Subject: Manipulator for emptying bags, 60 a year

We are a small firm that builds bag-emptying stations to order, each for a single customer, mostly feed and food plants. We need a floor-mounted column-type bag unpacking manipulator. It takes one bag at a time from a pallet, holds it over a hopper while our fixed blade slits it, shakes it empty and drops it in a bin. We expect to need 60 a year.

The bags are paper or woven plastic, 25 or 50 kg, up to 150 mm thick. They lie tight together, lengthways and crossways. The empty bag is waste and may be damaged. Stacks reach 1,400 mm above the floor and the pallet is 144 mm high. The hopper's rim is at 1,200 mm. Pallet, hopper and bin stand around the column, spread over up to 220°.

We need 2,200 mm of reach and 100 kg at the tool flange, gripper included. It should empty 120 bags an hour over two shifts, leave at most 0.2 kg in a bag, and return to a taught point within ±3 mm. Our other tools fit ISO 9409-1-80-6-M8, so yours must too.

The base must fit in 1,200 x 1,200 mm and everything must stay below beams at 3,600 mm. We place it with a forklift whose forks are 150 x 50 mm, so keep it under 1,100 kg.

The halls are dusty but not explosion zones. Nothing that touches the contents may rust. Each site gives 5.75 kVA of three-phase 380 V, and air at 6 bar that can sag to 5. Controls go in a separate cabinet. If power or air fails, neither the arm nor the bag may drop. Stops must follow EN 60204-1, category 1.

We aim for €30,000 each without the cabinet. Stations differ, so we can't pay for tooling that ties us to one arm length.

**Design reasoning**

## What a 50 kg bag at 2.2 m asks

The flange load is 981 N. At full reach that is 981 x 2.2 = 2,160 N m about the column, before the arms' own weight. The layout decides which motor has to hold it.

| Arm on the column | At the brief's limits | Result |
|---|---|---|
| Boom hinged on a level axis | Its drive holds 2,160 N m all the time | Large reducer and motor; loses on cost |
| Straight sliding boom | Drawn in from 2,200 to 800 mm, its tail moves 1,400 mm out behind, toward stations spread over 220° | Loses on room |
| Two arms on vertical axes, on a lift carriage | Only the lift works against weight | Chosen |

Two links of 1,100 mm give the reach.

## Column and lift

The rails stand 210 mm apart on 40 mm pads, so they need 250 mm of flat face. A 300 mm square tube with 16 mm corners has 268 mm. Its wall is 8 mm; 16 mm would add about 154 kg and break the mass limit.

The stroke is 1,625 mm. It carries the gripper's shafts from 188 to 1,813 mm above the floor. Gripping a bag whose top is at 1,400 mm puts them at about 1,432 mm, which leaves 381 mm to lift it clear.

Carriage and arms weigh an estimated 160 kg. With payload the lift holds 260 x 9.81 = 2,550 N. A 32 mm ball screw of 20 mm lead would have to turn at 1,470 rpm for 490 mm/s, above the whirling speed of about 1,290 rpm for 2 m with a 27 mm core and one end clamped. Clamping both ends would raise that to about 1,870 rpm; with the usual 20% margin 1,500 rpm is left, which is hardly enough. A rack has no such limit.

At full reach the load and the arms tilt the carriage with about 3,000 N m. Two pairs of blocks 260 mm apart carry it: 3,000 / 0.26 / 2 = 5.8 kN a block at rest. Braking lift and slew at their peaks, 7,000 N and 2,200 N m, raises this to 5.8 x 7,000 / 2,550 + 2.2 / 0.21 / 2 = 21 kN, or about 24 kN with the elbow bent by 45°; a block is rated at about 52 kN static.

## What each axis needs and gets

| Axis | Needs | Motor and gearing | Gives |
|---|---|---|---|
| Lift | 2,550 N, 490 mm/s | 7.7 N m, 20:1, 75 mm pinion | 4,100 N before losses, 3,700 N rated |
| Slew | about 680 kg m² to 60°/s | 7.2 N m, 25 x 116/17 = 171:1 | 1,000 N m rated; 0.7 s to speed |
| Elbow | about 145 kg m² to 90°/s | 4 N m, 129:1 | 380 N m rated; 0.6 s to speed |
| Wrist | turning the bag | 1.27 N m, 50:1 | 58 N m rated |

The elbow's bearing carries 981 x 1.1 plus about 230 N m for the forearm, or 1,310 N m at rest, and at most 1,310 x 7,000 / 2,550 = 3,600 N m when the lift brakes at its peak. A cycloidal reducer with its own bearing for 2,150 N m, or 4,300 N m for a moment, saves a separate one. The slew's peak of 2,200 N m loads its pinion with 2,200 / 0.29 / cos 20° = 8.1 kN; the gearbox shaft is rated for 9 kN.

The first arm is a 150 x 150 x 6 tube. At its root 2,800 N m / 153,000 mm³ gives 18 MPa at rest. The forearm, 100 x 100 x 5, sees about 22 MPa; the lift's hardest braking could bring this to 60 MPa. S235 yields at 235 MPa; weld fatigue over two shifts is still to be worked out.

The slew's mesh has 0.12 mm of backlash at the ring's high point, which is 0.12 x 2,200 / 290 = 0.9 mm at full reach. So the gearbox sits on a plate with wide holes, is set against the ring and is then dowelled.

## Taking one bag from a tight layer

Suction leaks through woven bags, and clamps need a gap beside the bag. Since the bag is waste, pins may pierce it from above. Two shafts 240 mm apart carry six 90 mm pins each and turn them inward by 88°.

Half a 50 kg bag at the very tips asks 245 N x 0.1 m = 24.5 N m of each shaft. With this bag and a 32 kg gripper the lift holds 242 x 9.81 = 2,370 N. If it brakes at its peak, the tips could ask 24.5 x 7,000 / 2,370 = 72 N m. Two 32 mm cylinders on each shaft would give only 2 x 402 N x 0.065 m = 52 N m at 5 bar, and a full bag could drop and hurt someone. So all four cylinders have 40 mm bore, which gives 2 x 628 N x 0.065 m = 82 N m at 5 bar, before friction. The lift's drive must be limited to 7,000 x 0.0375 / 20 = 13 N m for this, as its peak of 20 A could give about 24 N m. Their rods are ordered with M10 x 1.25 ends, which suit the 10 mm clevises.

In a power cut the lift's brake stops it alone. One of 16 N m could ask 24.5 x 8,500 / 2,370 = 88 N m of the pins; the 12 N m brake chosen asks at most 24.5 x 6,400 / 2,370 = 66 N m. A hard stop with a full bag still has to be tested, also by the brake alone. Slew and elbow brake in the same stop; their side pull on the bag isn't in these sums and must be worked out first. A check valve keeps the pins shut when air fails.

A fifth cylinder shakes the lower gripper through 50 mm on two guide rods. Shock absorbers end each stroke on a steel anvil. A sliding probe finds the bag.

## Sixty a year without moulds

Cast arms would need patterns that fix the arm's length. Sawn tube and laser-cut plate need none, which serves both the price and stations that differ.

| Pieces | Material | Process and what it asks |
|---|---|---|
| Base, turntable, carriage plate | S235 | Laser, the drum also rolled; seats milled, the slewing ring's after welding |
| Column, arms, chain brackets, fork pockets | S235 | Sawn from stock tube |
| Elbow housing, forearm hub, wrist boss | S235 | Turned with stock on the seats, which are finished after welding |
| Covers, cheeks | DC01, 2 mm | Laser, then rolled or bent where needed |
| Pinions | 42CrMo4 | Hobbed, hardened, ground |
| Tool flange, stem | C45 | Turned, drilled |
| Gripper plates and posts | 6061-T6 | Laser and milling; light, as the gripper counts as payload |
| Pins; their shafts | 420; 304 stainless | Turned and hardened; sawn and turned |
| Guide rods | Hardened shafting | Faced, tapped |
| Stop pads | NBR | Laser |
| Junction box | PA12 | Powder printing, no mould |

Motors, reducers, slewing ring, rails, rack, bellows, cable chain, cylinders, valves and switches are bought.

## Eleven lines to a moving arm

Two sockets and an air fitting sit at the back of the base. Cables rise through the slewing ring and twist inside the column, so the slew has to be limited; it stops at ±130°. Ten cables and an air tube run through a chain to the first arm; four of these lines go on through a conduit over the elbow. Hatches open the tubes where cables are drawn in.

Bellows cover the guides against dust. Slew, lift and elbow motors have brakes; the lift's holds 12 x 20 / 0.0375 = 6,400 N, 2.5 times its load.

## Assembly and service

The welded base goes on the floor plate, then the ring, the column and the slew drive. Rails, rack, carriage and lift drive follow, then first arm, elbow, forearm and wrist. The gripper is built on the bench and hangs from the stem by four screws, reached through a window in its main plate.

## Check against the brief

| Target | Verdict |
|---|---|
| 2,200 mm, 100 kg | Reach met; 100 kg met for lift and elbow, and for the arms except weld fatigue, which is open; tilt ratings of the slewing ring and the wrist's bearing are still to be confirmed |
| 50 kg bag | Mass met: 82 kg with a gripper of about 32 kg; whether the bag tears at the pins is to be tested |
| Stack, pallet, hopper heights | Met: shafts at 188 to 1,813 mm |
| 220° spread | Met: 260° |
| Bags both ways | Met: ±90° at the wrist covers every direction, as the gripper holds alike after half a turn |
| 120 bags an hour | To be tested, as is wear over two shifts; it allows 30 s a bag |
| 0.2 kg left in the bag | To be tested |
| ±3 mm | To be tested; the slew mesh takes at least 0.9 mm |
| Tool flange | Met: six M8 on an 80 mm circle, 50 mm recess, 8 mm pin hole |
| Base 1,200 mm | Met: 1,030 mm square |
| Beams at 3,600 mm | Met: chain loop peaks near 3,165 mm |
| 1,100 kg; forks | Met: 966 kg; openings 174 x 80 mm past the bolt heads |
| 5.75 kVA | Motors total 4.7 kW, but all axes at peak force and full speed would give 7.8 kW; the controller must limit this; peak draw to be tested |
| Air at 5 bar | Met for holding a bag at rest and, by the sums, in a hard stop of the lift alone, with 82 N m against 72; hard stops and shaking to be tested |
| Dust | Sealed guides and slewing ring; the pin shafts' 6002 bearings must still be ordered with seals; to be tested |
| No rust at the contents | Met for dry contents: pins and their shafts are stainless; moist salt can pit the pins' 420, so the buyer must say where it occurs, and pins for there need a more resistant steel |
| Separate cabinet | Met: drives and controller stand outside the robot |
| No drop; category 1 stop | Brakes and check valve provided; by the sums the pins hold a full bag in a hard stop of the lift alone, with 82 N m against 72, and 66 by the brake alone; stop circuit and the pins' hold in a hard stop to be tested |
| €30,000 | Not costed, quotes are needed before release; no moulds or patterns |

Weak spots still open:
- The gripper's cable and air tube hang loose, so the controller limits a wrist that could turn ±360° to ±90°. It still needs a fixed stop or a safety-rated limit.
- The pins' points hang 47 mm below the probe, so only the controller's lowest height keeps them off an empty pallet. A probe that reaches below the points, with travel to match, must be drawn.
- Precise points must be approached from one side, because of the slew's backlash.

design.py (build123d, millimetres) builds the pieces and their assembly, and ends with product, the parts list, where each made piece names the folder of its shop programs. Its other words: bodies: what moves as one, the first standing still; joins: how the copies of a body hold; joints: a tree, each at 0 in the pose drawn; holds_by: the pair that keeps a setting, or hand, or load; flexible: thin and springy; stops: copies that meet at the end of a range; loops: pins that close a linkage; couples: gears, screws, belts and cables; followers: pushed along until they touch; cables: drawn only; order: each copy with the way it comes from, and how far; show: about six seconds of the product at work; stands: false if it is held, hung or bolted down; mounted: what a wall, door or bench holds; limp: a chain's hinge; slings: cloth or cord fast to two bodies; in_place: wound, tied or threaded where it sits; carries: the load of its use; yearly: how many are made in a year; spec: the ratings, loads, sizes and flows of such a product; drives: what moves each axis; tools: tool points with their payload; unit: two parts of one bought reducer or screw; tolerances: datums, sizes and fits that matter, by piece. Part 1 of 4:

FILE: design.py
"""Column-type bag unpacking manipulator: slewing column, rack-driven lift, elbow, wrist and pin gripper."""

import math
from functools import cache
from types import SimpleNamespace as Sizes

from build123d import *


def polar(radius, angle):
    return radius * math.cos(math.radians(angle)), radius * math.sin(math.radians(angle))


def bolt_circle(diameter, count, start=0.0):
    return [polar(diameter / 2, start + k * 360 / count) for k in range(count)]


def grid(xs, ys):
    return [(x, y) for x in xs for y in ys]


def both(half, middle=0):
    return middle - half, middle + half


# ---------------------------------------------------------------- axes
ARM_L, FOREARM_L = 1100, 1100
SLEW_RANGE, ELBOW_RANGE, WRIST_RANGE = 130, 147, 360
SLEW_POSE, ELBOW_POSE, WRIST_POSE = 40, 69, -20
LIFT_DOWN, LIFT_UP = 625, 1000
LIFT_TRIP, LIFT_OVERRUN = 3, 25  # past each end of that travel: to the switch and to the buffer

# ---------------------------------------------------------------- threads and fits
PITCH = {4: 0.7, 5: 0.8, 6: 1.0, 8: 1.25, 10: 1.5, 12: 1.75, 16: 2.0}
TAP_DRILL = {4: 3.3, 5: 4.2, 6: 5.0, 8: 6.8, 10: 8.5, 12: 10.2, 16: 14.0}
CLEAR = {4: 4.5, 5: 5.5, 6: 6.6, 8: 9.0, 10: 11.0, 12: 13.5, 16: 18.0}
SUNK = {6: (11, 6.5), 8: (15, 9), 10: (18, 11), 12: (20, 13)}  # counterbores for ISO 4762
FINE = 1.5  # pitch of glands, conduit fittings and cylinder noses
PLAY, PRESS, LEAD_IN, EDGE_BREAK, PILOT_H = 0.04, 0.02, 0.5, 0.3, 4
SWITCH_L, SWITCH_GAP = 75, 2  # M12 sensors of 4 mm range, set by their threads
THREAD_DEPTH, UP, DOWN = {5: 14, 6: 15, 8: 18}, 1, -1  # blind threads, and the ways they run
DOWEL_DEPTH, SEAT_STOCK = 12, 0.5  # blind dowel holes; what a seat keeps until its weldment is machined
CENTRE = [(0, 0)]
HAND_HOLE, HATCH, HATCH_SCREWS = (120, 60, 20), (160, 78), grid(both(70), both(25))

# ---------------------------------------------------------------- base
FLOOR_W, FLOOR_T = 1030, 20
ANCHOR_D, ANCHORS = 22, grid(both(465), both(160)) + grid(both(160), both(465))  # for M20 floor anchors
BASE_W, BASE_T = 800, 20
STUDS = grid(both(355), both(355)) + grid(both(355), both(250)) + grid(both(250), both(355))
STUD_L = 75
BASE_BORE = 440
DRUM_D, DRUM_T, DRUM_H, LID_T = 650, 8, 145, 10
DRUM_Z = FLOOR_T + BASE_T
LID_TOP = DRUM_Z + DRUM_H + LID_T
RIB_COUNT, RIB_W, RIB_T, RIB_SNIPE = 9, 85, 8, 15
DUCT, DUCT_L, DUCT_END, DUCT_Z, WINDOW_ANGLE, WINDOW_H = (200, 100, 5), 47, 345, 110, 18.5, 100.4  # socket duct at the back
PANEL_W, PANEL_H, PANEL_T, PANEL_SCREWS, PANEL_WINDOW = 244, 116, 6, grid(both(112), both(38)), (190, 90, 5)
SOCKETS, SOCKET_CUTOUT, SOCKET_SCREWS = grid(both(48), [18]), (60, 35), grid(both(41.5), both(16))  # size 10B, EN 175301-801
AIR_INLET, EARTH = (0, -26), (-26, 29)  # in the panel; in the duct's side
SEAT_D, SEAT_T, SEAT_PILOT_H, SEAT_CLAMPS = 560, 25, 3, bolt_circle(460, 6)  # six holes hold the ring down for milling

# ---------------------------------------------------------------- slew
RING_Z = LID_TOP + SEAT_T - SEAT_PILOT_H
RING_H, RING_STEP, RING_BORE, RING_BALLS, RING_FACE = 70, 10, 410, 484, 40  # four-point slewing ring
SEAT_PILOT, TABLE_PILOT = RING_BALLS + 1.8, RING_BORE - 0.2
RING_OUTER_BOLTS, RING_SUNK = bolt_circle(526, 16), 18
RING_INNER_BOLTS = [bolt for start in (-22.5, -7.5, 7.5, 22.5) for bolt in bolt_circle(440, 4, start)]  # four before each face of the column, clear of its corners
SLEW_MODULE, RING_TEETH, SLEW_RATIO = 5, 116, 25
SLEW_PINION = Sizes(module=SLEW_MODULE, teeth=17, backlash=0.06, top=-41, bottom=-85)  # the ring is thinned alike: 0.12 in all, set at its high point
SLEW_DRIVE_X = -SLEW_MODULE * (RING_TEETH + SLEW_PINION.teeth) / 2
TABLE_D, TABLE_T, TABLE_TOP = 624, 25, 320
TABLE_Z = TABLE_TOP - TABLE_T
NOSE_X, NOSE_W, NOSE_R = -430, 190, 6
TABLE_BORE, TABLE_PINION_HOLE, GROOVE_D, GROOVE_H = 120, 100, 490, 2
TABLE_CLAMPS = grid(both(110), both(110))  # hold the plate down for milling
DRIVE_SEAT, DRIVE_SEAT_DEPTH = (120, 204, 6), 5  # milled across the nose
SHEET_T, BEND_R, SKIRT_H = 2, 2, 120
SKIRT_FROM, SKIRT_ANGLE = 0.2, 161.4
SKIRT_SCREWS, SKIRT_HOLE = [SKIRT_ANGLE / 2 + a for a in (-75, -25, 25, 75)], 6.5
GUARD_L, GUARD_SCREWS, GUARD_FLOOR_L = 132, (25, 105), 112
SLEW_DOG, SLEW_DOG_NECK, SLEW_DOG_R, SLEW_DOG_MITRE = (25, 80, 90), (10, 52), 296, 15  # the neck clears the ring's teeth, the flanks meet the buffers square
SLEW_SWITCH_R, SLEW_SWITCH_ANGLE = 303, 138  # the dog comes over a switch one degree past the range
SLEW_SWITCH_HOLES = [polar(SLEW_SWITCH_R, a) for a in both(SLEW_SWITCH_ANGLE)]
STOP, STOP_R, STOP_ANGLE, STOP_BUFFER = (25, 30, 40), 294.5, 160, (25, 40, 40)  # and meets a buffer 14 degrees on; braking at full load and speed takes 12

# ---------------------------------------------------------------- column
COLUMN_W, COLUMN_WALL, COLUMN_R, COLUMN_L, CAP_T = 300, 8, 16, 2350, 12
FACE_X, COLUMN_TOP = COLUMN_W / 2, TABLE_TOP + COLUMN_L
CAP_CLAMPS = grid([FACE_X + 62], both(70))  # hold the cap down for chamfering; the bellows' end frame closes them
GUSSET_W, GUSSET_H, GUSSET_T, GUSSET_TIP, GUSSET_AT = 85, 450, 10, 10, 125
POCKET_W, POCKET_H, POCKET_WALL, POCKET_L, POCKET_X, POCKET_Z = 200, 100, 10, 100, 75, 1122
POCKET_BOLTS = grid(both(27), both(21))
COVER_W, COVER_FLANGE, COVER_DEPTH, COVER_H, COVER_Z = 330, 30, 106, 218, TABLE_TOP + 2
COVER_SCREW_Y, COVER_SCREW_Z, COVER_HOLE = 181, (345, 495), 7
SLEW_GLANDS = [(-95, 560), (-95, 620)]  # y, z in the column's back: power, encoder
COLUMN_HATCHES = (590, 1585)  # beside the slew glands, and opposite the chain
CABLE_HOLE, GROMMET_BORE, GROMMET_D, FOOT_HOLE = 50, 44, 57, 60

# ---------------------------------------------------------------- lift
RAIL_W, RAIL_H, RAIL_L, RAIL_Y, RAIL_Z, RAIL_SUNK = 28, 26, 2120, 105, 510, 12  # size 30 profile rail, ISO 12090-1
RAIL_SCREWS = [(20 + 80 * k, 0) for k in range(27)]
PAD_STOCK, PAD_T, RAIL_PAD_W, RACK_PAD_W = 15, 12, 40, 30
BLOCK_W, BLOCK_H, BLOCK_L, BLOCK_SCREWS = 60, 45, 98, grid(both(20), both(20))
LIFT_MODULE, LIFT_RATIO = 3, 20
LIFT_PINION = Sizes(module=LIFT_MODULE, teeth=25, backlash=0.2, top=-47, bottom=-79)
RACK_PITCH, RACK_TEETH, RACK_W, RACK_BACK, RACK_SUNK = math.pi * LIFT_MODULE, 212, 29, 26, 9
RACK_L, RACK_Y = RACK_TEETH * RACK_PITCH, LIFT_MODULE * LIFT_PINION.teeth / 2
RACK_SCREW_Y = 17
RACK_PAD_L, RACK_SCREWS = 2000, [62 + 125 * k for k in range(16)]
PAD_THREADS = grid(both(RAIL_Y), [RAIL_Z - TABLE_TOP + x for x, _ in RAIL_SCREWS]) + grid([RACK_Y + RACK_SCREW_Y], [RAIL_Z - TABLE_TOP + x for x in RACK_SCREWS])
CARRIAGE_Z, CARRIAGE_H, CARRIAGE_T = 1170, 420, 20
CARRIAGE_BACK = PAD_T + BLOCK_H
CARRIAGE_FRONT = CARRIAGE_BACK + CARRIAGE_T
DRIVE_UP, ARM_UP = 90, 285  # axes of lift drive and arm above the carriage's lower edge
BLOCKS = grid((80, 340), both(RAIL_Y))
CARRIAGE_BLOCK_SCREWS = [(x + u, y + v) for x, y in BLOCKS for u, v in BLOCK_SCREWS]
CHEEK_W, CHEEK_SCREWS = 74, (45, 210, 375)
CARRIAGE_PINION_HOLE, SHOULDER_Y, SHOULDER_H = 94, -RAIL_Y - BLOCK_W / 2, 3  # the datum rail's blocks lie against the shoulder
BUFFER_OUT, BUFFER_Y, BUFFER_D, BUFFER_H, POST_D, POST_H = 24, -30, 40, 30, 36, 25
LIFT_DOG, LIFT_DOG_SCREWS = (30, 50, 40), grid([0], both(14))
LIFT_DOGS = grid((LIFT_DOG[0] / 2, CARRIAGE_H - LIFT_DOG[0] / 2), [-BUFFER_Y])
CARRIAGE_DOG_SCREWS = [(x + u, y + v) for x, y in LIFT_DOGS for u, v in LIFT_DOG_SCREWS]
LIFT_SWITCH, FLAG = (157, 35), (40, 20, 10)  # the switch stays over its flag through the overrun
BAR_W, BAR_T, BAR_SCREW_Y = 260, 25, both(65)
BAR_TOP = CARRIAGE_Z - LIFT_DOWN - LIFT_OVERRUN - BUFFER_H - POST_H
PLEATS, PLEAT_DEPTH, BELLOWS_W, BELLOWS_OUT, CLOTH_T = 40, 24, 304, 72, 0.4  # a bellows folds to 36 of the 55 that post and buffer leave
LIP_H, LIP_SCREW_Y = 12, (-100, 0, 100)

# ---------------------------------------------------------------- motors and gearboxes
SLEW_MOTOR = Sizes(frame=130, flange=12, body=185, cap=45, spigot=110, circle=145, screw=8, shaft=22, shaft_l=55, socket=23, sockets=(150, 207), ribs=0, end_plug=0)
LIFT_MOTOR = Sizes(frame=130, flange=12, body=197, cap=48, spigot=110, circle=145, screw=8, shaft=22, shaft_l=55, socket=23, sockets=(162, 221), ribs=0, end_plug=20)
ELBOW_MOTOR = Sizes(frame=110, flange=12, body=118, cap=41, spigot=95, circle=130, screw=8, shaft=19, shaft_l=55, socket=23, sockets=(84, 138), ribs=5, end_plug=0)
WRIST_MOTOR = Sizes(frame=80, flange=8, body=82, cap=21, spigot=70, circle=90, screw=5, shaft=19, shaft_l=35, socket=12, sockets=(58, 92), ribs=0, end_plug=0)
GEARBOX_D, GEARBOX_L = 120, 145
GEARBOX_SPIGOT, GEARBOX_NOSE, GEARBOX_SCREWS = 90, -26, bolt_circle(108, 4, 45)  # the nose carries the front bearing through the plates
OUTPUT_D, OUTPUT_JOURNAL, OUTPUT_SHOULDER, OUTPUT_END, OUTPUT_THREAD = 32, 45, -28, -78, 28
KEY_W, KEYWAY_TO = 10, 19.3  # key 10 x 8, DIN 6885
PINION_HUB, END_WASHER_D, END_WASHER_T, END_SCREW_HEAD = 56, 42, 8, 26.9  # for a countersunk M12, ISO 10642
DRIVE_PLATE, DRIVE_PLATE_SCREWS, DRIVE_PLATE_HOLE, DRIVE_WASHER_T = (110, 180, 15), grid(both(44), both(77)), 11.5, 2
DRIVE_DOWELS = grid([-10], both(77))  # the slew's mesh is set by its plate and then dowelled; the lift's is set by its rack

# ---------------------------------------------------------------- first arm, chain and elbow
ARM_Z, ARM_W, ARM_WALL = CARRIAGE_Z + ARM_UP, 150, 6
ARM_FLANGE = (230, 260, 20)
ARM_BOLTS, ARM_DOWELS = grid((-96, -32, 32, 96), both(RAIL_Y)), grid(both(99), [0])
CARRIAGE_DOWELS = [(ARM_UP + x, y) for x, y in ARM_DOWELS] + [(DRIVE_UP + x, y) for x, y in DRIVE_DOWELS]
ARM_X = FACE_X + CARRIAGE_FRONT + ARM_FLANGE[2]
ARM_TUBE_L = 777  # the side walls end square, which leaves a V for the weld
ARM_RIB_L, ARM_RIB_H, ARM_RIB_T, ARM_RIB_TIP, ARM_RIB_Y = 420, 32, 8, 6, 55
ARM_CONDUIT_X, ELBOW_GLANDS = 840, grid([930], both(42))
LIFT_POWER_GLAND, LIFT_GLANDS = (710, 40), [(750, 40), (330, -LIFT_SWITCH[1])]  # under the arm: power; encoder and switch
ARM_HATCHES = (400, 830)  # opposite the chain, and beside the outer glands
CHAIN_PITCH, CHAIN_BEND, CHAIN_H, CHAIN_W, CHAIN_CHEEK, CHAIN_PIN, CHAIN_Y = 70, 20, 54, 92, 4, 20, -205
CHAIN_RISE, CHAIN_FALL, FIXED_END_H, MOVING_END_H = 11, 12, 40, 70  # links in the two straight runs; heights of the end pivots
CHAIN_R = CHAIN_PITCH / 2 / math.sin(math.radians(CHAIN_BEND / 2))
CHAIN_TURNS = [0] * CHAIN_RISE + [CHAIN_BEND / 2] + [CHAIN_BEND] * (180 // CHAIN_BEND - 1) + [CHAIN_BEND / 2] + [0] * (CHAIN_FALL - 1)
CHAIN_SWING = 45
CHAIN_FOOT, CHAIN_WINDOW, CHAIN_SCREWS = (92, 92, 3), (40, 72), grid(both(36), both(30))
BRACKET_W, BRACKET_H, BRACKET_WALL, BRACKET_END_Y, BRACKET_CAP_T = 100, 80, 5, -258, 4
BRACKET_FOOT, BRACKET_SCREWS = (150, 80, 6), grid(both(64), both(20))
FIXED_BRACKET_Z, MOVING_BRACKET_Z = 1585, ARM_Z + 30
FIXED_BRACKET_L = -BRACKET_END_Y - COLUMN_W / 2 - BRACKET_FOOT[2]
MOVING_BRACKET_L = -BRACKET_END_Y - ARM_W / 2 - BRACKET_FOOT[2]
ELBOW_Z, ELBOW_D, ELBOW_GAP, HOUSING_TOP = 1372, 205, 3, 183  # the elbow's heights count from the forearm's top face
ELBOW_RATIO, RV_FLANGE_D, RV_SPIGOT, RV_FLANGE_Z, RV_SEAT, RV_TOP = 129, 190, 160, 31, 55, 66  # size 80N cycloidal reducer
RV_CIRCLE, RV_OUTPUT_D, RV_OUTPUT_BORE, RV_OUTPUT_SCREWS = 175, 128, 50, bolt_circle(100, 8, 22.5)  # the output is ordered with these threads
RV_SCREWS = bolt_circle(RV_CIRCLE, 16, 11.25)
ELBOW_SWITCHES = grid([ARM_L - 110], both(50))  # under the arm; the forearm covers one from 136 degrees on
ELBOW_STOP = Sizes(width=13.5, angle=80, t=20, hole=8.5, screws=RV_SCREWS[6:10], tooth_w=20, tooth_h=30, meets=149.5)  # its tooth runs in the hub's track
HOUSING_BORE, HOUSING_ROOF, GREASE_PORTS = 154, 157, grid([0], both(68))  # breather and nipple
SEAL_RECESS, SEAL_DEPTH = 100.4, 1.5  # for an O-ring 95 x 2 under the motor
HOUSING_RIM, MOTOR_SEAT_W = HOUSING_TOP + SEAT_STOCK, 114  # the motor's seat is milled across the top, between the ports

# ---------------------------------------------------------------- forearm and wrist
HUB_H, HUB_BORE, HUB_ROOF, HUB_COVER_T, HUB_COVER_SCREWS = 130, 181, 45, 2, bolt_circle(193, 6, 30)
HUB_CABLE_Z, HUB_SEAL_T = -80, 1.5  # the way into the tube; the bonded seals under the screws
HUB_GROOVE = Sizes(circle=121, width=4, depth=2.3)  # for an O-ring 118 x 3 under the reducer's output
TRACK_W, TRACK_DEPTH, TRACK_FROM, STOP_PAD_W = 16, 20, 10, 13  # an arc slot with a rubber pad in each end
FOREARM_W, FOREARM_WALL, FOREARM_Z, FOREARM_FROM, FOREARM_TO = 100, 5, -68, 92.5, 1043.5
FOREARM_CONDUIT_X, WRIST_GLANDS, HAND_GLANDS = 250, grid([985], both(24)), [(850, 0), (900, 0)]
FOREARM_HATCH = 930
BOSS_D, BOSS_H, WRIST_Z = 144, 129, -139  # the wrist's and gripper's heights count from the boss's lower face
EDGE_R = 4  # of hub and boss
BOSS_SEAT, BOSS_RELIEF = 20, 101
WRIST_RATIO, WRIST_BODY_D, WRIST_FLANGE_D, WRIST_FLANGE_T, WRIST_SCREWS = 50, 100, 124, 8, bolt_circle(112, 8, 22.5)
WRIST_FACE, WRIST_OUTPUT_D, WRIST_OUTPUT_BORE, WRIST_PIN_HOLE = -23, 63, 31.5, 6.01  # with a 6 H7 pin hole: ISO 9409-1-50-7-M6
WRIST_PIN, *WRIST_OUTPUT_SCREWS = bolt_circle(50, 8)
WRIST_PIN_NOSE = 7  # stands out of the tool flange
TOOL_D, TOOL_T, TOOL_RECESS, TOOL_RECESS_H, TOOL_HOLE = 100, 20, 50, 6.5, 20
TOOL_SUNK = TOOL_RECESS_H + SUNK[6][1]
TOOL_SCREWS, TOOL_PIN, TOOL_PIN_HOLE = bolt_circle(80, 6, 30), (40, 0), 8.01  # with the 50 H7 recess and an 8 H7 pin hole: ISO 9409-1-80-6-M8
STEM_D, STEM_H, STEM_FLANGE_T, STEM_SPIGOT, STEM_SCREWS, STEM_PIN = 50, 85, 10, 18, bolt_circle(34, 4, 45), (17, 0)

# ---------------------------------------------------------------- gripper
BRIDGE = (170, 260, 15)
BRIDGE_Z = WRIST_FACE - TOOL_T - STEM_H - BRIDGE[2]
ROD_D, ROD_Y, ROD_Z, ROD_SEAT = 16, 105, -222, 5
ROD_FLOAT = 1  # the rods' ends find their place in the uprights, and are then screwed tight
LEG_W, LEG_T, LEG_END, LEG_SCREWS = 50, 20, 25, both(15)
LEG_X = (BRIDGE[0] - LEG_T) / 2
BUSH = Sizes(bore=ROD_D, body=28, length=37, flange=48, flange_t=6, screws=bolt_circle(38, 4, 45))  # flanged ball bushing
UPRIGHT_W, UPRIGHT_T, UPRIGHT_X, UPRIGHT_SCREWS = 40, 15, 145, both(12)
MAIN_PLATE, MAIN_TOP = (320, 550, 12), -287
MAIN_Z = MAIN_TOP - MAIN_PLATE[2]
MAIN_WINDOW = (110, 62)  # the driver reaches the stem's screws through it
SHAKE_Y, SHAKE_STROKE, SHAKE_LUG_X, SHAKE_LUG_HOLE = 45, 50, 35, 20  # it rests with its rod out
COMPACT = Sizes(bore=32, stroke=60, body=47, cap=14, piston=16, rod=12, rod_out=7, port=8, port_top=36, screws=grid(both(16.25), both(16.25)))  # ISO 21287
COMPACT_L, COMPACT_OUT = 2 * COMPACT.cap + COMPACT.piston + COMPACT.stroke, (COMPACT.stroke + SHAKE_STROKE) / 2  # the piston stays 5 off each cap
COUPLING_L = UPRIGHT_X - SHAKE_LUG_X - COMPACT_OUT - COMPACT.rod_out
ABSORBER = Sizes(thread=14, length=67, stroke=12, rod=5, y=-35, z=-257, post=68)  # one on each side of the anvil
ANVIL_W, ANVIL_T, ANVIL_END, ANVIL_SCREWS = 70, 15, 18, both(23)
ANVIL_X, ANVIL_FOOT, ABSORBER_FOOT = -SHAKE_STROKE / 2, BRIDGE_Z - ABSORBER.z, ABSORBER.z - MAIN_TOP
SHAFT_X, SHAFT_Z, SHAFT_W, SHAFT_END, SHAFT_STEP, PIN_HOLE = 120, -420, 20, 272, (19, 2), 8.2
HANGER_W, HANGER_T, HANGER_Y, HANGER_END, HANGER_HOLE, HANGER_SCREWS = 70, 15, 260, 32, 28, both(23)
HANGER_EYES = {55: 12, 95: 8}  # two plain holes above the bearing: height and size
BEARING = Sizes(bore=15, journal=15.01, split=20.4, outside=32, width=9, seat=9.3)  # 6002 on an m6 journal
PIN_D, PIN_L, PIN_POINT, PIN_TAIL, PIN_THREAD = 10, 90, 28, 31, 16
PIN_SOCKET = (10.1, 10)  # the full shank goes half way through the shaft
PINS = [90 * k - 225 for k in range(6)]
PIN_STROKE, LEVER_R, LEVER_T, LEVER_HUB, LEVER_EYE = 125, 90, 8, 44, 22
LEVER_TIP = (PIN_STROKE / 2, math.sqrt(LEVER_R**2 - (PIN_STROKE / 2) ** 2))
PIN_SWING = 2 * math.degrees(math.asin(PIN_STROKE / 2 / LEVER_R))
CYLINDER = Sizes(bore=40, tube=42, head=48, head_l=45, nose=30, rod=16, piston=20, trunnion=12, port=36, port_top=38)
REAR_PORT, REED_OUT = CYLINDER.head_l + PIN_STROKE + CYLINDER.piston + 25, CYLINDER.tube / 2 + 4
CYLINDER_Y, CYLINDER_Z, TRUNNION_X = (-66, 180), SHAFT_Z + LEVER_TIP[1], 50
CLEVIS_OUT = TRUNNION_X - CYLINDER.trunnion + SHAFT_X - LEVER_TIP[0]
FORK_FOOT, HANGER_FOOT = MAIN_Z - CYLINDER_Z, MAIN_Z - SHAFT_Z
LEG_FOOT, UPRIGHT_FOOT = BRIDGE_Z - ROD_Z, ROD_Z - MAIN_TOP
FORK_W, FORK_T, FORK_GAP, FORK_END, FORK_WEB, FORK_SCREWS = 69, 25, 49, 14, 25, both(14)
PROBE_Y, PROBE_D, PROBE_TOP, PROBE_FOOT_Z, PROBE_TRAVEL = -232, 12, -105, -470, 60
PROBE_FOOT_D, PROBE_FOOT_T, COLLAR_D, COLLAR_H = 34, 3, 24, 12  # the foot hangs 21 below the hangers, between the pins' points
GUIDE = Sizes(bore=PROBE_D, body=21, length=57, flange=42, flange_t=6, screws=bolt_circle(32, 4, 45))  # long flanged ball bushing
PROBE_FLAG_D, PROBE_FLAG_T = 44, 8  # once it has lifted, no steel is within 12 of the switch's face
SENSOR_POST_X, SENSOR_POST_END, SENSOR_Z = 45, 15, GUIDE.flange_t + COLLAR_H + PROBE_FLAG_T / 2
TUBE_HOLES, TUBE_HOLE_D = [(s * (TRUNNION_X - CYLINDER.trunnion + CYLINDER.port), s * y) for s in (1, -1) for y in CYLINDER_Y], 16
SIDE_PLATE, SIDE_PLATE_Z, SIDE_PLATE_SCREWS, EAR_SCREWS = (260, 62, 6), -161, grid(both(ROD_Y), [-18]), grid(both(63), [0])
LEG_SIDE_SCREW = (0, SIDE_PLATE_Z + SIDE_PLATE_SCREWS[0][1] - ROD_Z)
VALVE_BLOCK, VALVE_PORTS = (110, 58, 44), grid((-36, -12, 12, 36), both(13))
BOX, BOX_WALL, BOX_LID_T, BOX_GLAND_Z = (110, 60, 34), 2.5, 2.5, 21
GASKET_T, GASKET_ROOM = 1.5, 1
BOX_SCREWS, BOARD, BOARD_SCREWS, BOARD_Z = grid(both(49), both(24)), (84, 48, 1.6), grid(both(37.5), both(19.5)), 10
BOARD_INLET, BOARD_PLUGS = (-29, 0), [(26, 8), (14, 17), (14, -1), (26, -7), (14, -13)]  # two valves, probe, two reed switches

# ---------------------------------------------------------------- half sections of the turned pieces: (radius, height)
HOUSING_OUTSIDE = [(ELBOW_D / 2 - 1, ELBOW_GAP), (ELBOW_D / 2, ELBOW_GAP + 1), (ELBOW_D / 2, HOUSING_RIM - 2), (ELBOW_D / 2 - 2, HOUSING_RIM)]
HOUSING_INSIDE = [
    (RV_FLANGE_D / 2 + 1.5, ELBOW_GAP), (RV_FLANGE_D / 2 + 0.5, ELBOW_GAP + 1), (RV_FLANGE_D / 2 + 0.5, RV_SEAT), (RV_SPIGOT / 2 + 1, RV_SEAT),
    (RV_SPIGOT / 2, RV_SEAT + 1), (RV_SPIGOT / 2, RV_TOP + 2), (HOUSING_BORE / 2, RV_TOP + 2), (HOUSING_BORE / 2, HOUSING_ROOF),
    (ELBOW_MOTOR.spigot / 2, HOUSING_ROOF), (ELBOW_MOTOR.spigot / 2, HOUSING_TOP - SEAL_DEPTH - LEAD_IN), (ELBOW_MOTOR.spigot / 2 + LEAD_IN, HOUSING_TOP - SEAL_DEPTH),
    (SEAL_RECESS / 2, HOUSING_TOP - SEAL_DEPTH), (SEAL_RECESS / 2, HOUSING_RIM)]


def spigot(bore, root, tip):
    """From the root of a pilot to its chamfered end, with play in the bore."""
    r = (bore - PLAY) / 2
    return [(r, root), (r, tip - math.copysign(LEAD_IN, tip - root)), (r - LEAD_IN, tip)]


def barrel(d, z0, z1, edge=LEAD_IN):
    """A round length with both edges broken; a negative edge opens a bore's mouths."""
    return [(d / 2 - edge, z0), (d / 2, z0 + abs(edge)), (d / 2, z1 - abs(edge)), (d / 2 - edge, z1)]


def pinion_outside(gear):
    tip = gear.module * (gear.teeth + 2)
    return [*barrel(tip, gear.bottom, gear.top), (PINION_HUB / 2, gear.top), *barrel(PINION_HUB, gear.top, OUTPUT_SHOULDER, 1)[2:]]


def pinion_inside(gear, stock=0):
    return barrel(OUTPUT_D - stock, gear.bottom, OUTPUT_SHOULDER, -1 - stock / 2)


HUB_OUTSIDE = [*barrel(ELBOW_D, -HUB_H, 0, 1)[:2], (ELBOW_D / 2, 0), *spigot(RV_OUTPUT_BORE, 0, PILOT_H)]
HUB_INSIDE = [(HUB_BORE / 2, -HUB_H), (HUB_BORE / 2, -HUB_ROOF), (0, -HUB_ROOF), (0, PILOT_H)]
BOSS_OUTSIDE = [(BOSS_D / 2, 0), (BOSS_D / 2, BOSS_H)]
BOSS_INSIDE = [*barrel(WRIST_BODY_D, 0, BOSS_SEAT, -1)[:2], (WRIST_BODY_D / 2, BOSS_SEAT), (BOSS_RELIEF / 2, BOSS_SEAT + 1), *barrel(BOSS_RELIEF, 0, BOSS_H, -1)[2:]]
TOOL_OUTSIDE = barrel(TOOL_D, -TOOL_T, 0) + spigot(WRIST_OUTPUT_BORE, 0, PILOT_H)
TOOL_INSIDE = [*barrel(TOOL_RECESS, -TOOL_T, 0, -LEAD_IN)[:2], (TOOL_RECESS / 2, TOOL_RECESS_H - TOOL_T), (TOOL_HOLE / 2, TOOL_RECESS_H - TOOL_T), (TOOL_HOLE / 2, PILOT_H)]
STEM_OUTSIDE = [
    *spigot(STEM_SPIGOT, -STEM_H, -STEM_H - 5)[::-1], *barrel(STEM_D, -STEM_H, 0)[:2], (STEM_D / 2, -STEM_FLANGE_T - 3), (STEM_D / 2 + 3, -STEM_FLANGE_T),
    *barrel(TOOL_D, -STEM_FLANGE_T, 0), *spigot(TOOL_RECESS, 0, 5)]
POST_OUTSIDE = barrel(POST_D, 0, POST_H)
ROD_OUTSIDE = barrel(ROD_D, *both(UPRIGHT_X + ROD_SEAT))
PROBE_OUTSIDE = barrel(PROBE_D, 0, PROBE_TOP - PROBE_FOOT_Z)
PIN_OUTSIDE = [(0.4, -PIN_L), (PIN_D / 2, PIN_POINT - PIN_L), (PIN_D / 2, PIN_SOCKET[1]), (4, PIN_SOCKET[1]), (4, PIN_TAIL - 1), (3, PIN_TAIL)]
JOURNAL = [(SHAFT_STEP[0] / 2, HANGER_Y - SHAFT_STEP[1]), (SHAFT_STEP[0] / 2, HANGER_Y), (BEARING.journal / 2, HANGER_Y), *barrel(BEARING.journal, 0, SHAFT_END)[2:]]


# ================================================================ features
def block(x, y, z, mode=Mode.ADD):
    with Locations((sum(x) / 2, sum(y) / 2, sum(z) / 2)):
        Box(abs(x[1] - x[0]), abs(y[1] - y[0]), abs(z[1] - z[0]), mode=mode)


def boss(d, z0, z1, at=CENTRE, on=Plane.XY, mode=Mode.ADD):
    with Locations(*[on.location * Pos(x, y, (z0 + z1) / 2) for x, y in at]):
        Cylinder(d / 2, abs(z1 - z0), mode=mode)


def holes(d, z0, z1, at=CENTRE, on=Plane.XY):
    boss(d, z0, z1, at, on, Mode.SUBTRACT)


def tapped(size, mouth, way, at=CENTRE, on=Plane.XY):
    """Blind threads, drilled three pitches deeper."""
    end = mouth + way * THREAD_DEPTH[size]
    holes(size, mouth, end, at, on)
    holes(TAP_DRILL[size], end, end + way * 3 * PITCH[size], at, on)


def dowel_seat(d, mouth, way, at, on=Plane.XY):
    """A blind slip fit, drilled 2 deeper than it is reamed."""
    end = mouth + way * DOWEL_DEPTH
    holes(d + PLAY, mouth, end, at, on)
    holes(d - 0.2, end, end + way * 2, at, on)


def hand_holes(width, wall, at):
    """In the +y wall of a square tube, with the threads for their covers."""
    with BuildSketch(Plane.XZ.offset(-width / 2)) as windows:
        with Locations(*at):
            RectangleRounded(*HAND_HOLE)
    extrude(windows.sketch, wall, mode=Mode.SUBTRACT)
    holes(5, -width / 2, wall - width / 2, [(x + u, z + v) for x, z in at for u, v in HATCH_SCREWS], Plane.XZ)


def counterbored(size, mouth, end, at, on=Plane.XY, depth=None):
    holes(CLEAR[size], mouth, end, at, on)
    holes(SUNK[size][0], mouth, mouth + math.copysign(depth or SUNK[size][1], end - mouth), at, on)


def hexagon(across, z0, z1, mode=Mode.ADD):
    with BuildSketch(Plane.XY.offset(z0)) as flats:
        RegularPolygon(across / 2, 6, major_radius=False)
    extrude(flats.sketch, z1 - z0, mode=mode)


def turned(outside, inside=None):
    inside = inside or [(0, outside[0][1]), (0, outside[-1][1])]
    with BuildSketch(Plane.XZ) as half:
        Polygon(*outside, *inside[::-1], align=None)
    revolve(half.sketch, Axis.Z)


def plate(w, h, t, corner, z=0):
    with BuildSketch(Plane.XY.offset(z)) as outline:
        RectangleRounded(w, h, corner)
    extrude(outline.sketch, t)


def box_section(w, h, wall, length, on=Plane.XY):
    """Cold-formed hollow section, EN 10219."""
    with BuildSketch(on) as section:
        RectangleRounded(w, h, 2 * wall)
        RectangleRounded(w - 2 * wall, h - 2 * wall, wall, mode=Mode.SUBTRACT)
    extrude(section.sketch, length)


def lug(width, foot, end, t, screws, corner=8, dowel=True):
    """A plate that stands on its edge at y = foot and ends below its eye; it turns into line on its dowel before its two M6 screws are tightened."""
    with BuildSketch() as outline:
        with Locations((0, (foot - end) / 2)):
            Rectangle(width, foot + end)
        fillet(outline.vertices().group_by(Axis.Y)[0], corner)
    extrude(outline.sketch, t)
    tapped(6, -foot, UP, grid(screws, [t / 2]), Plane.XZ)
    if dowel:
        dowel_seat(6, -foot, UP, [(0, t / 2)], Plane.XZ)


def involute_gear(module, teeth, backlash, z):
    """20 degree teeth, the first on +x."""
    pitch_r = module * teeth / 2
    base_r, root_r, tip_r = pitch_r * math.cos(math.radians(20)), pitch_r - 1.25 * module, pitch_r + module
    roll = lambda r: math.sqrt((r / base_r) ** 2 - 1) - math.acos(base_r / r)
    half = lambda r: math.degrees((math.pi * module / 2 - backlash) / (2 * pitch_r) + roll(pitch_r) - roll(max(r, base_r)))
    foot_r = max(base_r, root_r)
    radii = [foot_r + (tip_r - foot_r) * share for share in (0, 0.1, 0.3, 0.6, 1)]
    with BuildSketch() as tooth:
        with BuildLine():
            for side in (-1, 1):
                Spline(*[polar(r, side * half(r)) for r in radii])
            ThreePointArc(polar(tip_r, -half(tip_r)), (tip_r, 0), polar(tip_r, half(tip_r)))
            Polyline(*[polar(r, side * half(foot_r)) for r, side in ((foot_r, 1), (root_r - 1, 1), (root_r - 1, -1), (foot_r, -1))])
        make_face()
    with BuildSketch(Plane.XY.offset(z)) as wheel:
        Circle(root_r)
        with PolarLocations(0, teeth):
            add(tooth.sketch)
        if base_r > root_r:
            fillet([v for v in wheel.vertices() if math.hypot(v.X, v.Y) < root_r + 0.01], module / 2)
    return wheel.sketch


def radial(angle):
    """An upright plane through the z axis that faces this way."""
    return Plane.YZ.rotated((0, 0, angle))


# ================================================================ base: a weldment
def make_floor_plate():
    with BuildPart() as p:
        plate(FLOOR_W, FLOOR_W, FLOOR_T, 10)
        holes(ANCHOR_D, 0, FLOOR_T, ANCHORS)
        holes(16, 0, FLOOR_T, STUDS)
    return p.part


def make_base_plate():
    with BuildPart() as p:
        plate(BASE_W, BASE_W, BASE_T, 20)
        holes(BASE_BORE, 0, BASE_T)
        holes(CLEAR[16], 0, BASE_T, STUDS)
    return p.part


def make_base_drum():
    with BuildPart() as p:
        boss(DRUM_D, 0, DRUM_H)
        holes(DRUM_D - 2 * DRUM_T, 0, DRUM_H)
        with BuildSketch(Plane.XZ.rotated((0, 0, 180 - WINDOW_ANGLE))):
            with Locations((DRUM_D / 2, DUCT_Z - DRUM_Z)):
                Rectangle(4 * DRUM_T, WINDOW_H)
        revolve(axis=Axis.Z, revolution_arc=2 * WINDOW_ANGLE, mode=Mode.SUBTRACT)
    return p.part


def make_base_rib():
    with BuildPart() as p:
        with BuildSketch() as outline:
            Rectangle(RIB_W, DRUM_H, align=(Align.MAX, Align.MIN))
            chamfer(outline.vertices().group_by(Axis.X)[-1], RIB_SNIPE)
        extrude(amount=RIB_T)
    return p.part


def base_lid_blank():
    with BuildPart() as p:
        boss(DRUM_D, 0, LID_T)
        holes(BASE_BORE, 0, LID_T)
        holes(CLEAR[16], 0, LID_T, RING_OUTER_BOLTS)  # the seat ring's taps run out here
        holes(12, 0, LID_T, SLEW_SWITCH_HOLES)
    return p.part


def make_base_lid():
    with BuildPart() as p:
        add(base_lid_blank())
        chamfer(p.edges().filter_by(GeomType.CIRCLE).filter_by(lambda edge: edge.radius > CLEAR[16]), EDGE_BREAK)
    return p.part


def make_seat_ring():
    with BuildPart() as p:
        seat = SEAT_T - SEAT_PILOT_H
        turned([(SEAT_D / 2, 0), (SEAT_D / 2, seat), (SEAT_PILOT / 2, seat), *barrel(SEAT_PILOT, seat, SEAT_T)[2:]], [(BASE_BORE / 2, 0), (BASE_BORE / 2, SEAT_T)])
        holes(12, 0, seat, RING_OUTER_BOLTS)
        holes(CLEAR[6], 0, SEAT_T, SEAT_CLAMPS)
    return p.part


def make_socket_duct():
    with BuildPart() as p:
        box_section(*DUCT, DUCT_L)
        holes(6, -DUCT[0] / 2, DUCT[2] - DUCT[0] / 2, [EARTH], Plane.YZ)
    return p.part


def make_socket_frame():
    with BuildPart() as p:
        with BuildSketch():
            RectangleRounded(PANEL_W, PANEL_H, 12)
            RectangleRounded(*PANEL_WINDOW, mode=Mode.SUBTRACT)
        extrude(amount=PANEL_T)
        holes(6, 0, PANEL_T, PANEL_SCREWS)
    return p.part


def make_socket_panel():
    with BuildPart() as p:
        with BuildSketch():
            RectangleRounded(PANEL_W, PANEL_H, 12)
            with Locations(*SOCKETS):
                RectangleRounded(*SOCKET_CUTOUT, 3, mode=Mode.SUBTRACT)
        extrude(amount=PANEL_T)
        holes(4, 0, PANEL_T, [(x + u, y + v) for x, y in SOCKETS for u, v in SOCKET_SCREWS])
        holes(16, 0, PANEL_T, [AIR_INLET])
        holes(CLEAR[6], 0, PANEL_T, PANEL_SCREWS)
    return p.part


def make_slew_stop():
    with BuildPart() as p:
        Box(*STOP, align=(Align.CENTER, Align.MIN, Align.MIN))
        holes(CLEAR[8], 0, -STOP[1], [(0, STOP[2] / 2)], Plane.XZ)
    return p.part


# ================================================================ column: a weldment, and its covers
def turntable_blank():
    with BuildSketch() as outline:
        Circle(TABLE_D / 2)
        Rectangle(-NOSE_X, NOSE_W, align=(Align.MAX, Align.CENTER))
        fillet(outline.vertices().group_by(Axis.X)[0], NOSE_R)
        Circle(TABLE_BORE / 2, mode=Mode.SUBTRACT)
        with Locations((SLEW_DRIVE_X, 0)):
            Circle(TABLE_PINION_HOLE / 2, mode=Mode.SUBTRACT)
    return outline.sketch


def make_turntable():
    with BuildPart() as p:
        extrude(turntable_blank(), TABLE_T)
        holes(GROOVE_D, 0, GROOVE_H)
        turned([*barrel(TABLE_PILOT, 0, GROOVE_H)[:2], (TABLE_PILOT / 2, GROOVE_H)], grid([TABLE_BORE / 2], (0, GROOVE_H)))
        holes(CLEAR[6], 0, TABLE_T, TABLE_CLAMPS)
        with BuildSketch(Plane.XY.offset(TABLE_T)):
            with Locations((SLEW_DRIVE_X, 0)):
                RectangleRounded(*DRIVE_SEAT)
        extrude(amount=-DRIVE_SEAT_DEPTH, mode=Mode.SUBTRACT)
        counterbored(12, TABLE_T, 0, RING_INNER_BOLTS)
        holes(10, 0, TABLE_T, [(SLEW_DRIVE_X + x, y) for x, y in DRIVE_PLATE_SCREWS])
        holes(10 - PRESS, 0, TABLE_T, [(SLEW_DRIVE_X + x, y) for x, y in DRIVE_DOWELS])
        for angle in SKIRT_SCREWS:
            for side in (1, -1):
                tapped(5, TABLE_D / 2, DOWN, [(0, TABLE_T / 2)], radial(side * (SKIRT_FROM + angle)))
        for side in (1, -1):
            tapped(5, side * NOSE_W / 2, -side, [(NOSE_X + x, TABLE_T / 2) for x in GUARD_SCREWS], Plane.XZ)
    return p.part


def make_slew_dog():
    with BuildPart() as p:
        t, w, h = SLEW_DOG
        with BuildSketch():
            Trapezoid(w, t, 90 - SLEW_DOG_MITRE, rotation=90)
        extrude(amount=h)
        block((-t / 2, t / 2 - SLEW_DOG_NECK[0]), both(w / 2), (h - SLEW_DOG_NECK[1], h), Mode.SUBTRACT)
    return p.part


def make_column():
    with BuildPart() as p:
        box_section(COLUMN_W, COLUMN_W, COLUMN_WALL, COLUMN_L)
        wall = (FACE_X - COLUMN_WALL, FACE_X)
        holes(8, -FACE_X, FACE_X, [(x + u, POCKET_Z - TABLE_TOP + v) for x in both(POCKET_X) for u, v in POCKET_BOLTS], Plane.XZ)
        holes(CABLE_HOLE, *wall, [(0, FIXED_BRACKET_Z - TABLE_TOP)], Plane.XZ)
        holes(6, *wall, [(u, FIXED_BRACKET_Z - TABLE_TOP + v) for u, v in BRACKET_SCREWS], Plane.XZ)
        holes(8, *wall, grid(BAR_SCREW_Y, [BAR_TOP - BAR_T / 2 - TABLE_TOP]) + PAD_THREADS, Plane.YZ)
        holes(20, -wall[0], -wall[1], [(y, z - TABLE_TOP) for y, z in SLEW_GLANDS[:1]], Plane.YZ)
        holes(16, -wall[0], -wall[1], [(y, z - TABLE_TOP) for y, z in SLEW_GLANDS[1:]], Plane.YZ)
        hand_holes(COLUMN_W, COLUMN_WALL, [(0, z - TABLE_TOP) for z in COLUMN_HATCHES])
    return p.part


def make_column_cap():
    with BuildPart() as p:
        with BuildSketch() as outline:
            with Locations((CARRIAGE_FRONT / 2, 0)):
                Rectangle(COLUMN_W + CARRIAGE_FRONT, COLUMN_W)
            fillet(outline.vertices().group_by(Axis.X)[0], COLUMN_R)
            fillet(outline.vertices().group_by(Axis.X)[-1], 3)
        extrude(amount=CAP_T)
        holes(CLEAR[8], 0, CAP_T, [(FACE_X + BUFFER_OUT, BUFFER_Y)])
        holes(CLEAR[6], 0, CAP_T, CAP_CLAMPS)
        tapped(5, FACE_X + CARRIAGE_FRONT, DOWN, grid(LIP_SCREW_Y, [LIP_H / 2]), Plane.YZ)
    return p.part


def make_gusset():
    with BuildPart() as p:
        with BuildSketch():
            Polygon((GUSSET_TIP, 0), (GUSSET_W, 0), (GUSSET_W, GUSSET_TIP), (GUSSET_TIP, GUSSET_H), (0, GUSSET_H), (0, GUSSET_TIP), align=None)
        extrude(amount=GUSSET_T)
    return p.part


def make_front_gusset():
    with BuildPart() as p:
        add(make_gusset())
        holes(6, 0, GUSSET_T, [(COVER_SCREW_Y - FACE_X, z - TABLE_TOP) for z in COVER_SCREW_Z])
    return p.part


def make_rail_pad():
    with BuildPart() as p:
        block((0, RAIL_L), both(RAIL_PAD_W / 2), (0, PAD_T))
        holes(8, 0, PAD_T, RAIL_SCREWS)
    return p.part


def make_datum_pad():
    """The first rail lies against its shoulder; the second is set parallel to that one."""
    with BuildPart() as p:
        add(make_rail_pad())
        block((0, RAIL_L), (-RAIL_PAD_W / 2, -RAIL_W / 2), (PAD_T, PAD_STOCK))
    return p.part


def make_rack_pad():
    with BuildPart() as p:
        block((0, RACK_PAD_L), both(RACK_PAD_W / 2), (0, PAD_T))
        holes(8, 0, PAD_T, grid(RACK_SCREWS, [0]))
    return p.part


def make_limit_flag():
    with BuildPart() as p:
        Box(*FLAG, align=(Align.CENTER, Align.CENTER, Align.MIN))
    return p.part


def make_fork_pocket():
    with BuildPart() as p:
        box_section(POCKET_W, POCKET_H, POCKET_WALL, POCKET_L, Plane.YZ.offset(-POCKET_L / 2))
        holes(CLEAR[8], POCKET_W / 2 - POCKET_WALL, POCKET_W / 2, POCKET_BOLTS, Plane.XZ)
    return p.part


def make_skirt():
    with BuildPart() as p:
        with BuildSketch(Plane.XZ):
            with Locations((TABLE_D / 2, 0)):
                Rectangle(SHEET_T, SKIRT_H, align=Align.MIN)
        revolve(axis=Axis.Z, revolution_arc=SKIRT_ANGLE)
        chamfer(p.edges(), EDGE_BREAK)
        for angle in SKIRT_SCREWS:
            holes(SKIRT_HOLE, *both(2 * SHEET_T, TABLE_D / 2), [(0, SKIRT_H - TABLE_T / 2)], radial(angle))
    return p.part


def make_pinion_guard():
    with BuildPart() as p:
        with BuildSketch() as section:
            with Locations(((GUARD_L - SHEET_T) / 2, 0)):
                Rectangle(GUARD_L + SHEET_T, NOSE_W + 2 * SHEET_T)
            fillet(section.vertices().group_by(Axis.X)[0], BEND_R + SHEET_T)
            with Locations((GUARD_L, 0)):
                RectangleRounded(2 * GUARD_L, NOSE_W, BEND_R, mode=Mode.SUBTRACT)
        extrude(amount=SKIRT_H)
        holes(SKIRT_HOLE, *both(NOSE_W), grid(GUARD_SCREWS, [SKIRT_H - TABLE_T / 2]), Plane.XZ)
    return p.part


def make_guard_floor():
    with BuildPart() as p:
        plate(GUARD_FLOOR_L, NOSE_W, SHEET_T, 2 * BEND_R)
    return p.part


def make_foot_cover():
    with BuildPart() as p:
        with BuildSketch() as section:
            side, edge = COVER_W / 2, COVER_W / 2 + COVER_FLANGE
            half = [(COVER_DEPTH, side), (SHEET_T, side), (SHEET_T, edge), (0, edge), (0, side - SHEET_T), (COVER_DEPTH - SHEET_T, side - SHEET_T)]
            Polygon(*half, *[(x, -y) for x, y in half[::-1]], align=None)
            for corners, radius in (((half[0], half[4]), BEND_R + SHEET_T), ((half[1], half[5]), BEND_R)):
                fillet([v for v in section.vertices() if (round(v.X), round(abs(v.Y))) in corners], radius)
        extrude(amount=COVER_H)
        chamfer([e for axis in (Axis.Z, Axis.Y) for end in (0, -1) for e in p.faces().sort_by(axis)[end].edges()], EDGE_BREAK)
        holes(COVER_HOLE, 0, SHEET_T, grid(both(COVER_SCREW_Y), [z - COVER_Z for z in COVER_SCREW_Z]), Plane.YZ)
    return p.part


# ================================================================ slew and lift drives
def make_drive_plate():
    with BuildPart() as p:
        t = DRIVE_PLATE[2]
        plate(*DRIVE_PLATE, 10)
        holes(GEARBOX_SPIGOT, 0, t)
        chamfer(p.edges(Select.LAST).filter_by(GeomType.CIRCLE).sort_by(Axis.Z)[-1], LEAD_IN)
        counterbored(8, 0, t, GEARBOX_SCREWS)
        holes(DRIVE_PLATE_HOLE, 0, t, DRIVE_PLATE_SCREWS)
        holes(10 + PLAY, 0, t, DRIVE_DOWELS)
    return p.part


def pinion(gear):
    with BuildPart() as p:
        turned(pinion_outside(gear), pinion_inside(gear))
        with BuildSketch(Plane.XY.offset(gear.bottom)):
            Circle(gear.module * gear.teeth)
            add(involute_gear(gear.module, gear.teeth, gear.backlash, 0), mode=Mode.SUBTRACT)
        extrude(amount=gear.top - gear.bottom, mode=Mode.SUBTRACT)
        block((0, KEYWAY_TO), both(KEY_W / 2), (gear.bottom, OUTPUT_SHOULDER), Mode.SUBTRACT)
    return p.part


def make_slew_pinion():
    return pinion(SLEW_PINION)


def make_lift_pinion():
    return pinion(LIFT_PINION)


def make_end_washer():
    with BuildPart() as p:
        boss(END_WASHER_D, 0, END_WASHER_T)
        with Locations((0, 0, END_WASHER_T)):
            CounterSinkHole(CLEAR[12] / 2, END_SCREW_HEAD / 2, counter_sink_angle=90)
    return p.part


def make_buffer_bar():
    with BuildPart() as p:
        block((0, CARRIAGE_FRONT), both(BAR_W / 2), (0, BAR_T))
        counterbored(8, CARRIAGE_FRONT, 0, grid(BAR_SCREW_Y, [BAR_T / 2]), Plane.YZ)
        holes(CLEAR[8], 0, BAR_T, [(BUFFER_OUT, BUFFER_Y)])
        tapped(5, CARRIAGE_FRONT, DOWN, grid(LIP_SCREW_Y, [BAR_T - LIP_H / 2]), Plane.YZ)
    return p.part


def make_buffer_post():
    with BuildPart() as p:
        turned(POST_OUTSIDE)
        holes(8, 0, POST_H)
    return p.part

def make_carriage_plate():
    with BuildPart() as p:
        with BuildSketch(Plane.XY.offset(-SHOULDER_H)):
            RectangleRounded(CARRIAGE_H, COLUMN_W, 3, align=(Align.MIN, Align.CENTER))
        extrude(amount=SHOULDER_H + CARRIAGE_T)
        block((0, CARRIAGE_H), (SHOULDER_Y, COLUMN_W / 2), (-SHOULDER_H, 0), Mode.SUBTRACT)
        holes(CARRIAGE_PINION_HOLE, 0, CARRIAGE_T, [(DRIVE_UP, 0)])
        counterbored(8, CARRIAGE_T, 0, CARRIAGE_BLOCK_SCREWS + CARRIAGE_DOG_SCREWS)
        holes(10, 0, CARRIAGE_T, [(DRIVE_UP + x, y) for x, y in DRIVE_PLATE_SCREWS])
        holes(12, 0, CARRIAGE_T, [(ARM_UP + x, y) for x, y in ARM_BOLTS] + [LIFT_SWITCH])
        holes(10 - PRESS, 0, CARRIAGE_T, CARRIAGE_DOWELS)
        tapped(5, CARRIAGE_T, DOWN, grid((LIP_H / 2, CARRIAGE_H - LIP_H / 2), LIP_SCREW_Y))
        for side in (1, -1):
            tapped(5, side * COLUMN_W / 2, -side, grid(CHEEK_SCREWS, [CARRIAGE_T / 2]), Plane.XZ)
    return p.part


def make_carriage_cheek():
    with BuildPart() as p:
        with BuildSketch():
            RectangleRounded(CARRIAGE_H, CHEEK_W, 3, align=(Align.CENTER, Align.MAX))
        extrude(amount=SHEET_T)
        chamfer(p.edges().filter_by(Plane.XY), EDGE_BREAK)
        holes(CLEAR[5], 0, SHEET_T, [(x - CARRIAGE_H / 2, -CARRIAGE_T / 2) for x in CHEEK_SCREWS])
    return p.part


def make_lift_dog():
    with BuildPart() as p:
        Box(*LIFT_DOG, align=(Align.CENTER, Align.CENTER, Align.MAX))
        tapped(8, 0, DOWN, LIFT_DOG_SCREWS)
    return p.part


# ================================================================ first arm: a weldment, and the chain's brackets
def make_arm_flange():
    with BuildPart() as p:
        plate(*ARM_FLANGE, 12)
        holes(CLEAR[12], 0, ARM_FLANGE[2], ARM_BOLTS)
        holes(10 + PLAY, 0, ARM_FLANGE[2], ARM_DOWELS)
    return p.part


def make_arm_tube():
    with BuildPart() as p:
        box_section(ARM_W, ARM_W, ARM_WALL, ARM_TUBE_L, Plane.YZ)
        wall = (ARM_W / 2 - ARM_WALL, ARM_W / 2)
        holes(ELBOW_D, *both(ARM_W), [(ARM_L - ARM_X, 0)])
        holes(32, *wall, [(ARM_CONDUIT_X - ARM_X, 0)])
        holes(16, *wall, [(x - ARM_X, y) for x, y in ELBOW_GLANDS])
        holes(16, -wall[0], -wall[1], [(x - ARM_X, y) for x, y in LIFT_GLANDS])
        holes(20, -wall[0], -wall[1], [(LIFT_POWER_GLAND[0] - ARM_X, LIFT_POWER_GLAND[1])])
        holes(12, -wall[0], -wall[1], [(x - ARM_X, y) for x, y in ELBOW_SWITCHES])
        hand_holes(ARM_W, ARM_WALL, [(x - ARM_X, 0) for x in ARM_HATCHES])
        x, z = 2 * CHAIN_R - ARM_X, MOVING_BRACKET_Z - ARM_Z
        holes(CABLE_HOLE, *wall, [(x, z)], Plane.XZ)
        holes(6, *wall, [(x + u, z + v) for u, v in BRACKET_SCREWS], Plane.XZ)
    return p.part


def make_arm_rib():
    with BuildPart() as p:
        with BuildSketch():
            Polygon((ARM_RIB_TIP, 0), (ARM_RIB_L, 0), (ARM_RIB_L, ARM_RIB_TIP), (0, ARM_RIB_H), (0, ARM_RIB_TIP), align=None)
        extrude(amount=ARM_RIB_T)
    return p.part


def make_elbow_housing():
    with BuildPart() as p:
        turned(HOUSING_OUTSIDE, HOUSING_INSIDE)
        block(both(ELBOW_D), both(MOTOR_SEAT_W / 2), (HOUSING_TOP, HOUSING_RIM), Mode.SUBTRACT)
        tapped(8, RV_SEAT, UP, RV_SCREWS)
        tapped(8, HOUSING_TOP, DOWN, bolt_circle(ELBOW_MOTOR.circle, 4, 45))
        holes(6, HOUSING_ROOF, HOUSING_RIM, GREASE_PORTS)
    return p.part


def chain_bracket(length):
    """Lies along x, its open end at the foot, with a window under the chain."""
    with BuildPart() as p:
        box_section(BRACKET_W, BRACKET_H, BRACKET_WALL, length, Plane.YZ)
        x = length + BRACKET_END_Y - CHAIN_Y
        with BuildSketch(Plane.XY.offset(BRACKET_H / 2)):
            with Locations((x, 0)):
                RectangleRounded(*CHAIN_WINDOW[::-1], 6)
        extrude(amount=-BRACKET_WALL, mode=Mode.SUBTRACT)
        holes(5, BRACKET_H / 2 - BRACKET_WALL, BRACKET_H / 2, [(x + v, u) for u, v in CHAIN_SCREWS])
    return p.part


def make_fixed_bracket():
    return chain_bracket(FIXED_BRACKET_L)


def make_moving_bracket():
    return chain_bracket(MOVING_BRACKET_L)


def make_bracket_foot():
    with BuildPart() as p:
        plate(*BRACKET_FOOT, 8)
        holes(FOOT_HOLE, 0, BRACKET_FOOT[2])
        holes(7, 0, BRACKET_FOOT[2], BRACKET_SCREWS)
    return p.part


def make_bracket_cap():
    with BuildPart() as p:
        plate(BRACKET_W, BRACKET_H, BRACKET_CAP_T, 2 * BRACKET_WALL)
    return p.part


def make_hatch():
    with BuildPart() as p:
        plate(*HATCH, SHEET_T, 8)
        holes(6, 0, SHEET_T, HATCH_SCREWS)
    return p.part


def make_elbow_stop():
    with BuildPart() as p:
        stop = ELBOW_STOP
        with BuildSketch(Plane.XZ.rotated((0, 0, 180 - stop.angle / 2))):
            with Locations((RV_CIRCLE / 2, stop.t)):
                Rectangle(stop.width, stop.t + stop.tooth_h, align=(Align.CENTER, Align.MAX))
        revolve(axis=Axis.Z, revolution_arc=stop.angle)
        for side in (1, -1):
            block((-RV_CIRCLE, 0), (side * stop.tooth_w / 2, side * RV_CIRCLE), (-stop.tooth_h, 0), Mode.SUBTRACT)
        holes(stop.hole, 0, stop.t, stop.screws)
    return p.part


# ================================================================ forearm: a weldment, and the wrist
def make_forearm_hub():
    with BuildPart() as p:
        turned(HUB_OUTSIDE, HUB_INSIDE)
        fillet(p.edges().filter_by(GeomType.CIRCLE).group_by(SortBy.RADIUS)[-1].sort_by(Axis.Z)[-1], EDGE_R)
        with BuildSketch():
            Circle((HUB_GROOVE.circle + HUB_GROOVE.width) / 2)
            Circle((HUB_GROOVE.circle - HUB_GROOVE.width) / 2, mode=Mode.SUBTRACT)
        extrude(amount=-HUB_GROOVE.depth, mode=Mode.SUBTRACT)
        with BuildSketch():
            with BuildLine(mode=Mode.PRIVATE) as track:
                CenterArc((0, 0), RV_CIRCLE / 2, TRACK_FROM, 360 - 2 * TRACK_FROM)
            SlotArc(track.wire(), TRACK_W)
        extrude(amount=-TRACK_DEPTH, mode=Mode.SUBTRACT)
        holes(CLEAR[12], -HUB_ROOF, 0, RV_OUTPUT_SCREWS)
        holes(CABLE_HOLE, 0, ELBOW_D / 2, [(0, HUB_CABLE_Z)], Plane.YZ)
        tapped(5, -HUB_H, UP, HUB_COVER_SCREWS)
    return p.part


def make_stop_pad():
    """Its head fills the track's end; its shank has room to bulge, and ends square to the stop's tooth."""
    with BuildPart() as p:
        with BuildSketch() as outline:
            with BuildLine(mode=Mode.PRIVATE) as shank:
                CenterArc((0, 0), RV_CIRCLE / 2, TRACK_FROM, 180 - ELBOW_STOP.meets - TRACK_FROM)
            SlotArc(shank.wire(), STOP_PAD_W)
            with Locations(polar(RV_CIRCLE / 2, TRACK_FROM)):
                Circle(TRACK_W / 2)
            fillet(outline.vertices().sort_by_distance(polar(RV_CIRCLE / 2, TRACK_FROM + 3))[:2], 3)
            Rectangle(2 * RV_CIRCLE, ELBOW_STOP.tooth_w, rotation=180 - ELBOW_STOP.meets, mode=Mode.SUBTRACT)
        extrude(amount=TRACK_DEPTH)
    return p.part


def make_hub_cover():
    with BuildPart() as p:
        boss(ELBOW_D - 1, 0, HUB_COVER_T)
        holes(CLEAR[5], 0, HUB_COVER_T, HUB_COVER_SCREWS)
    return p.part
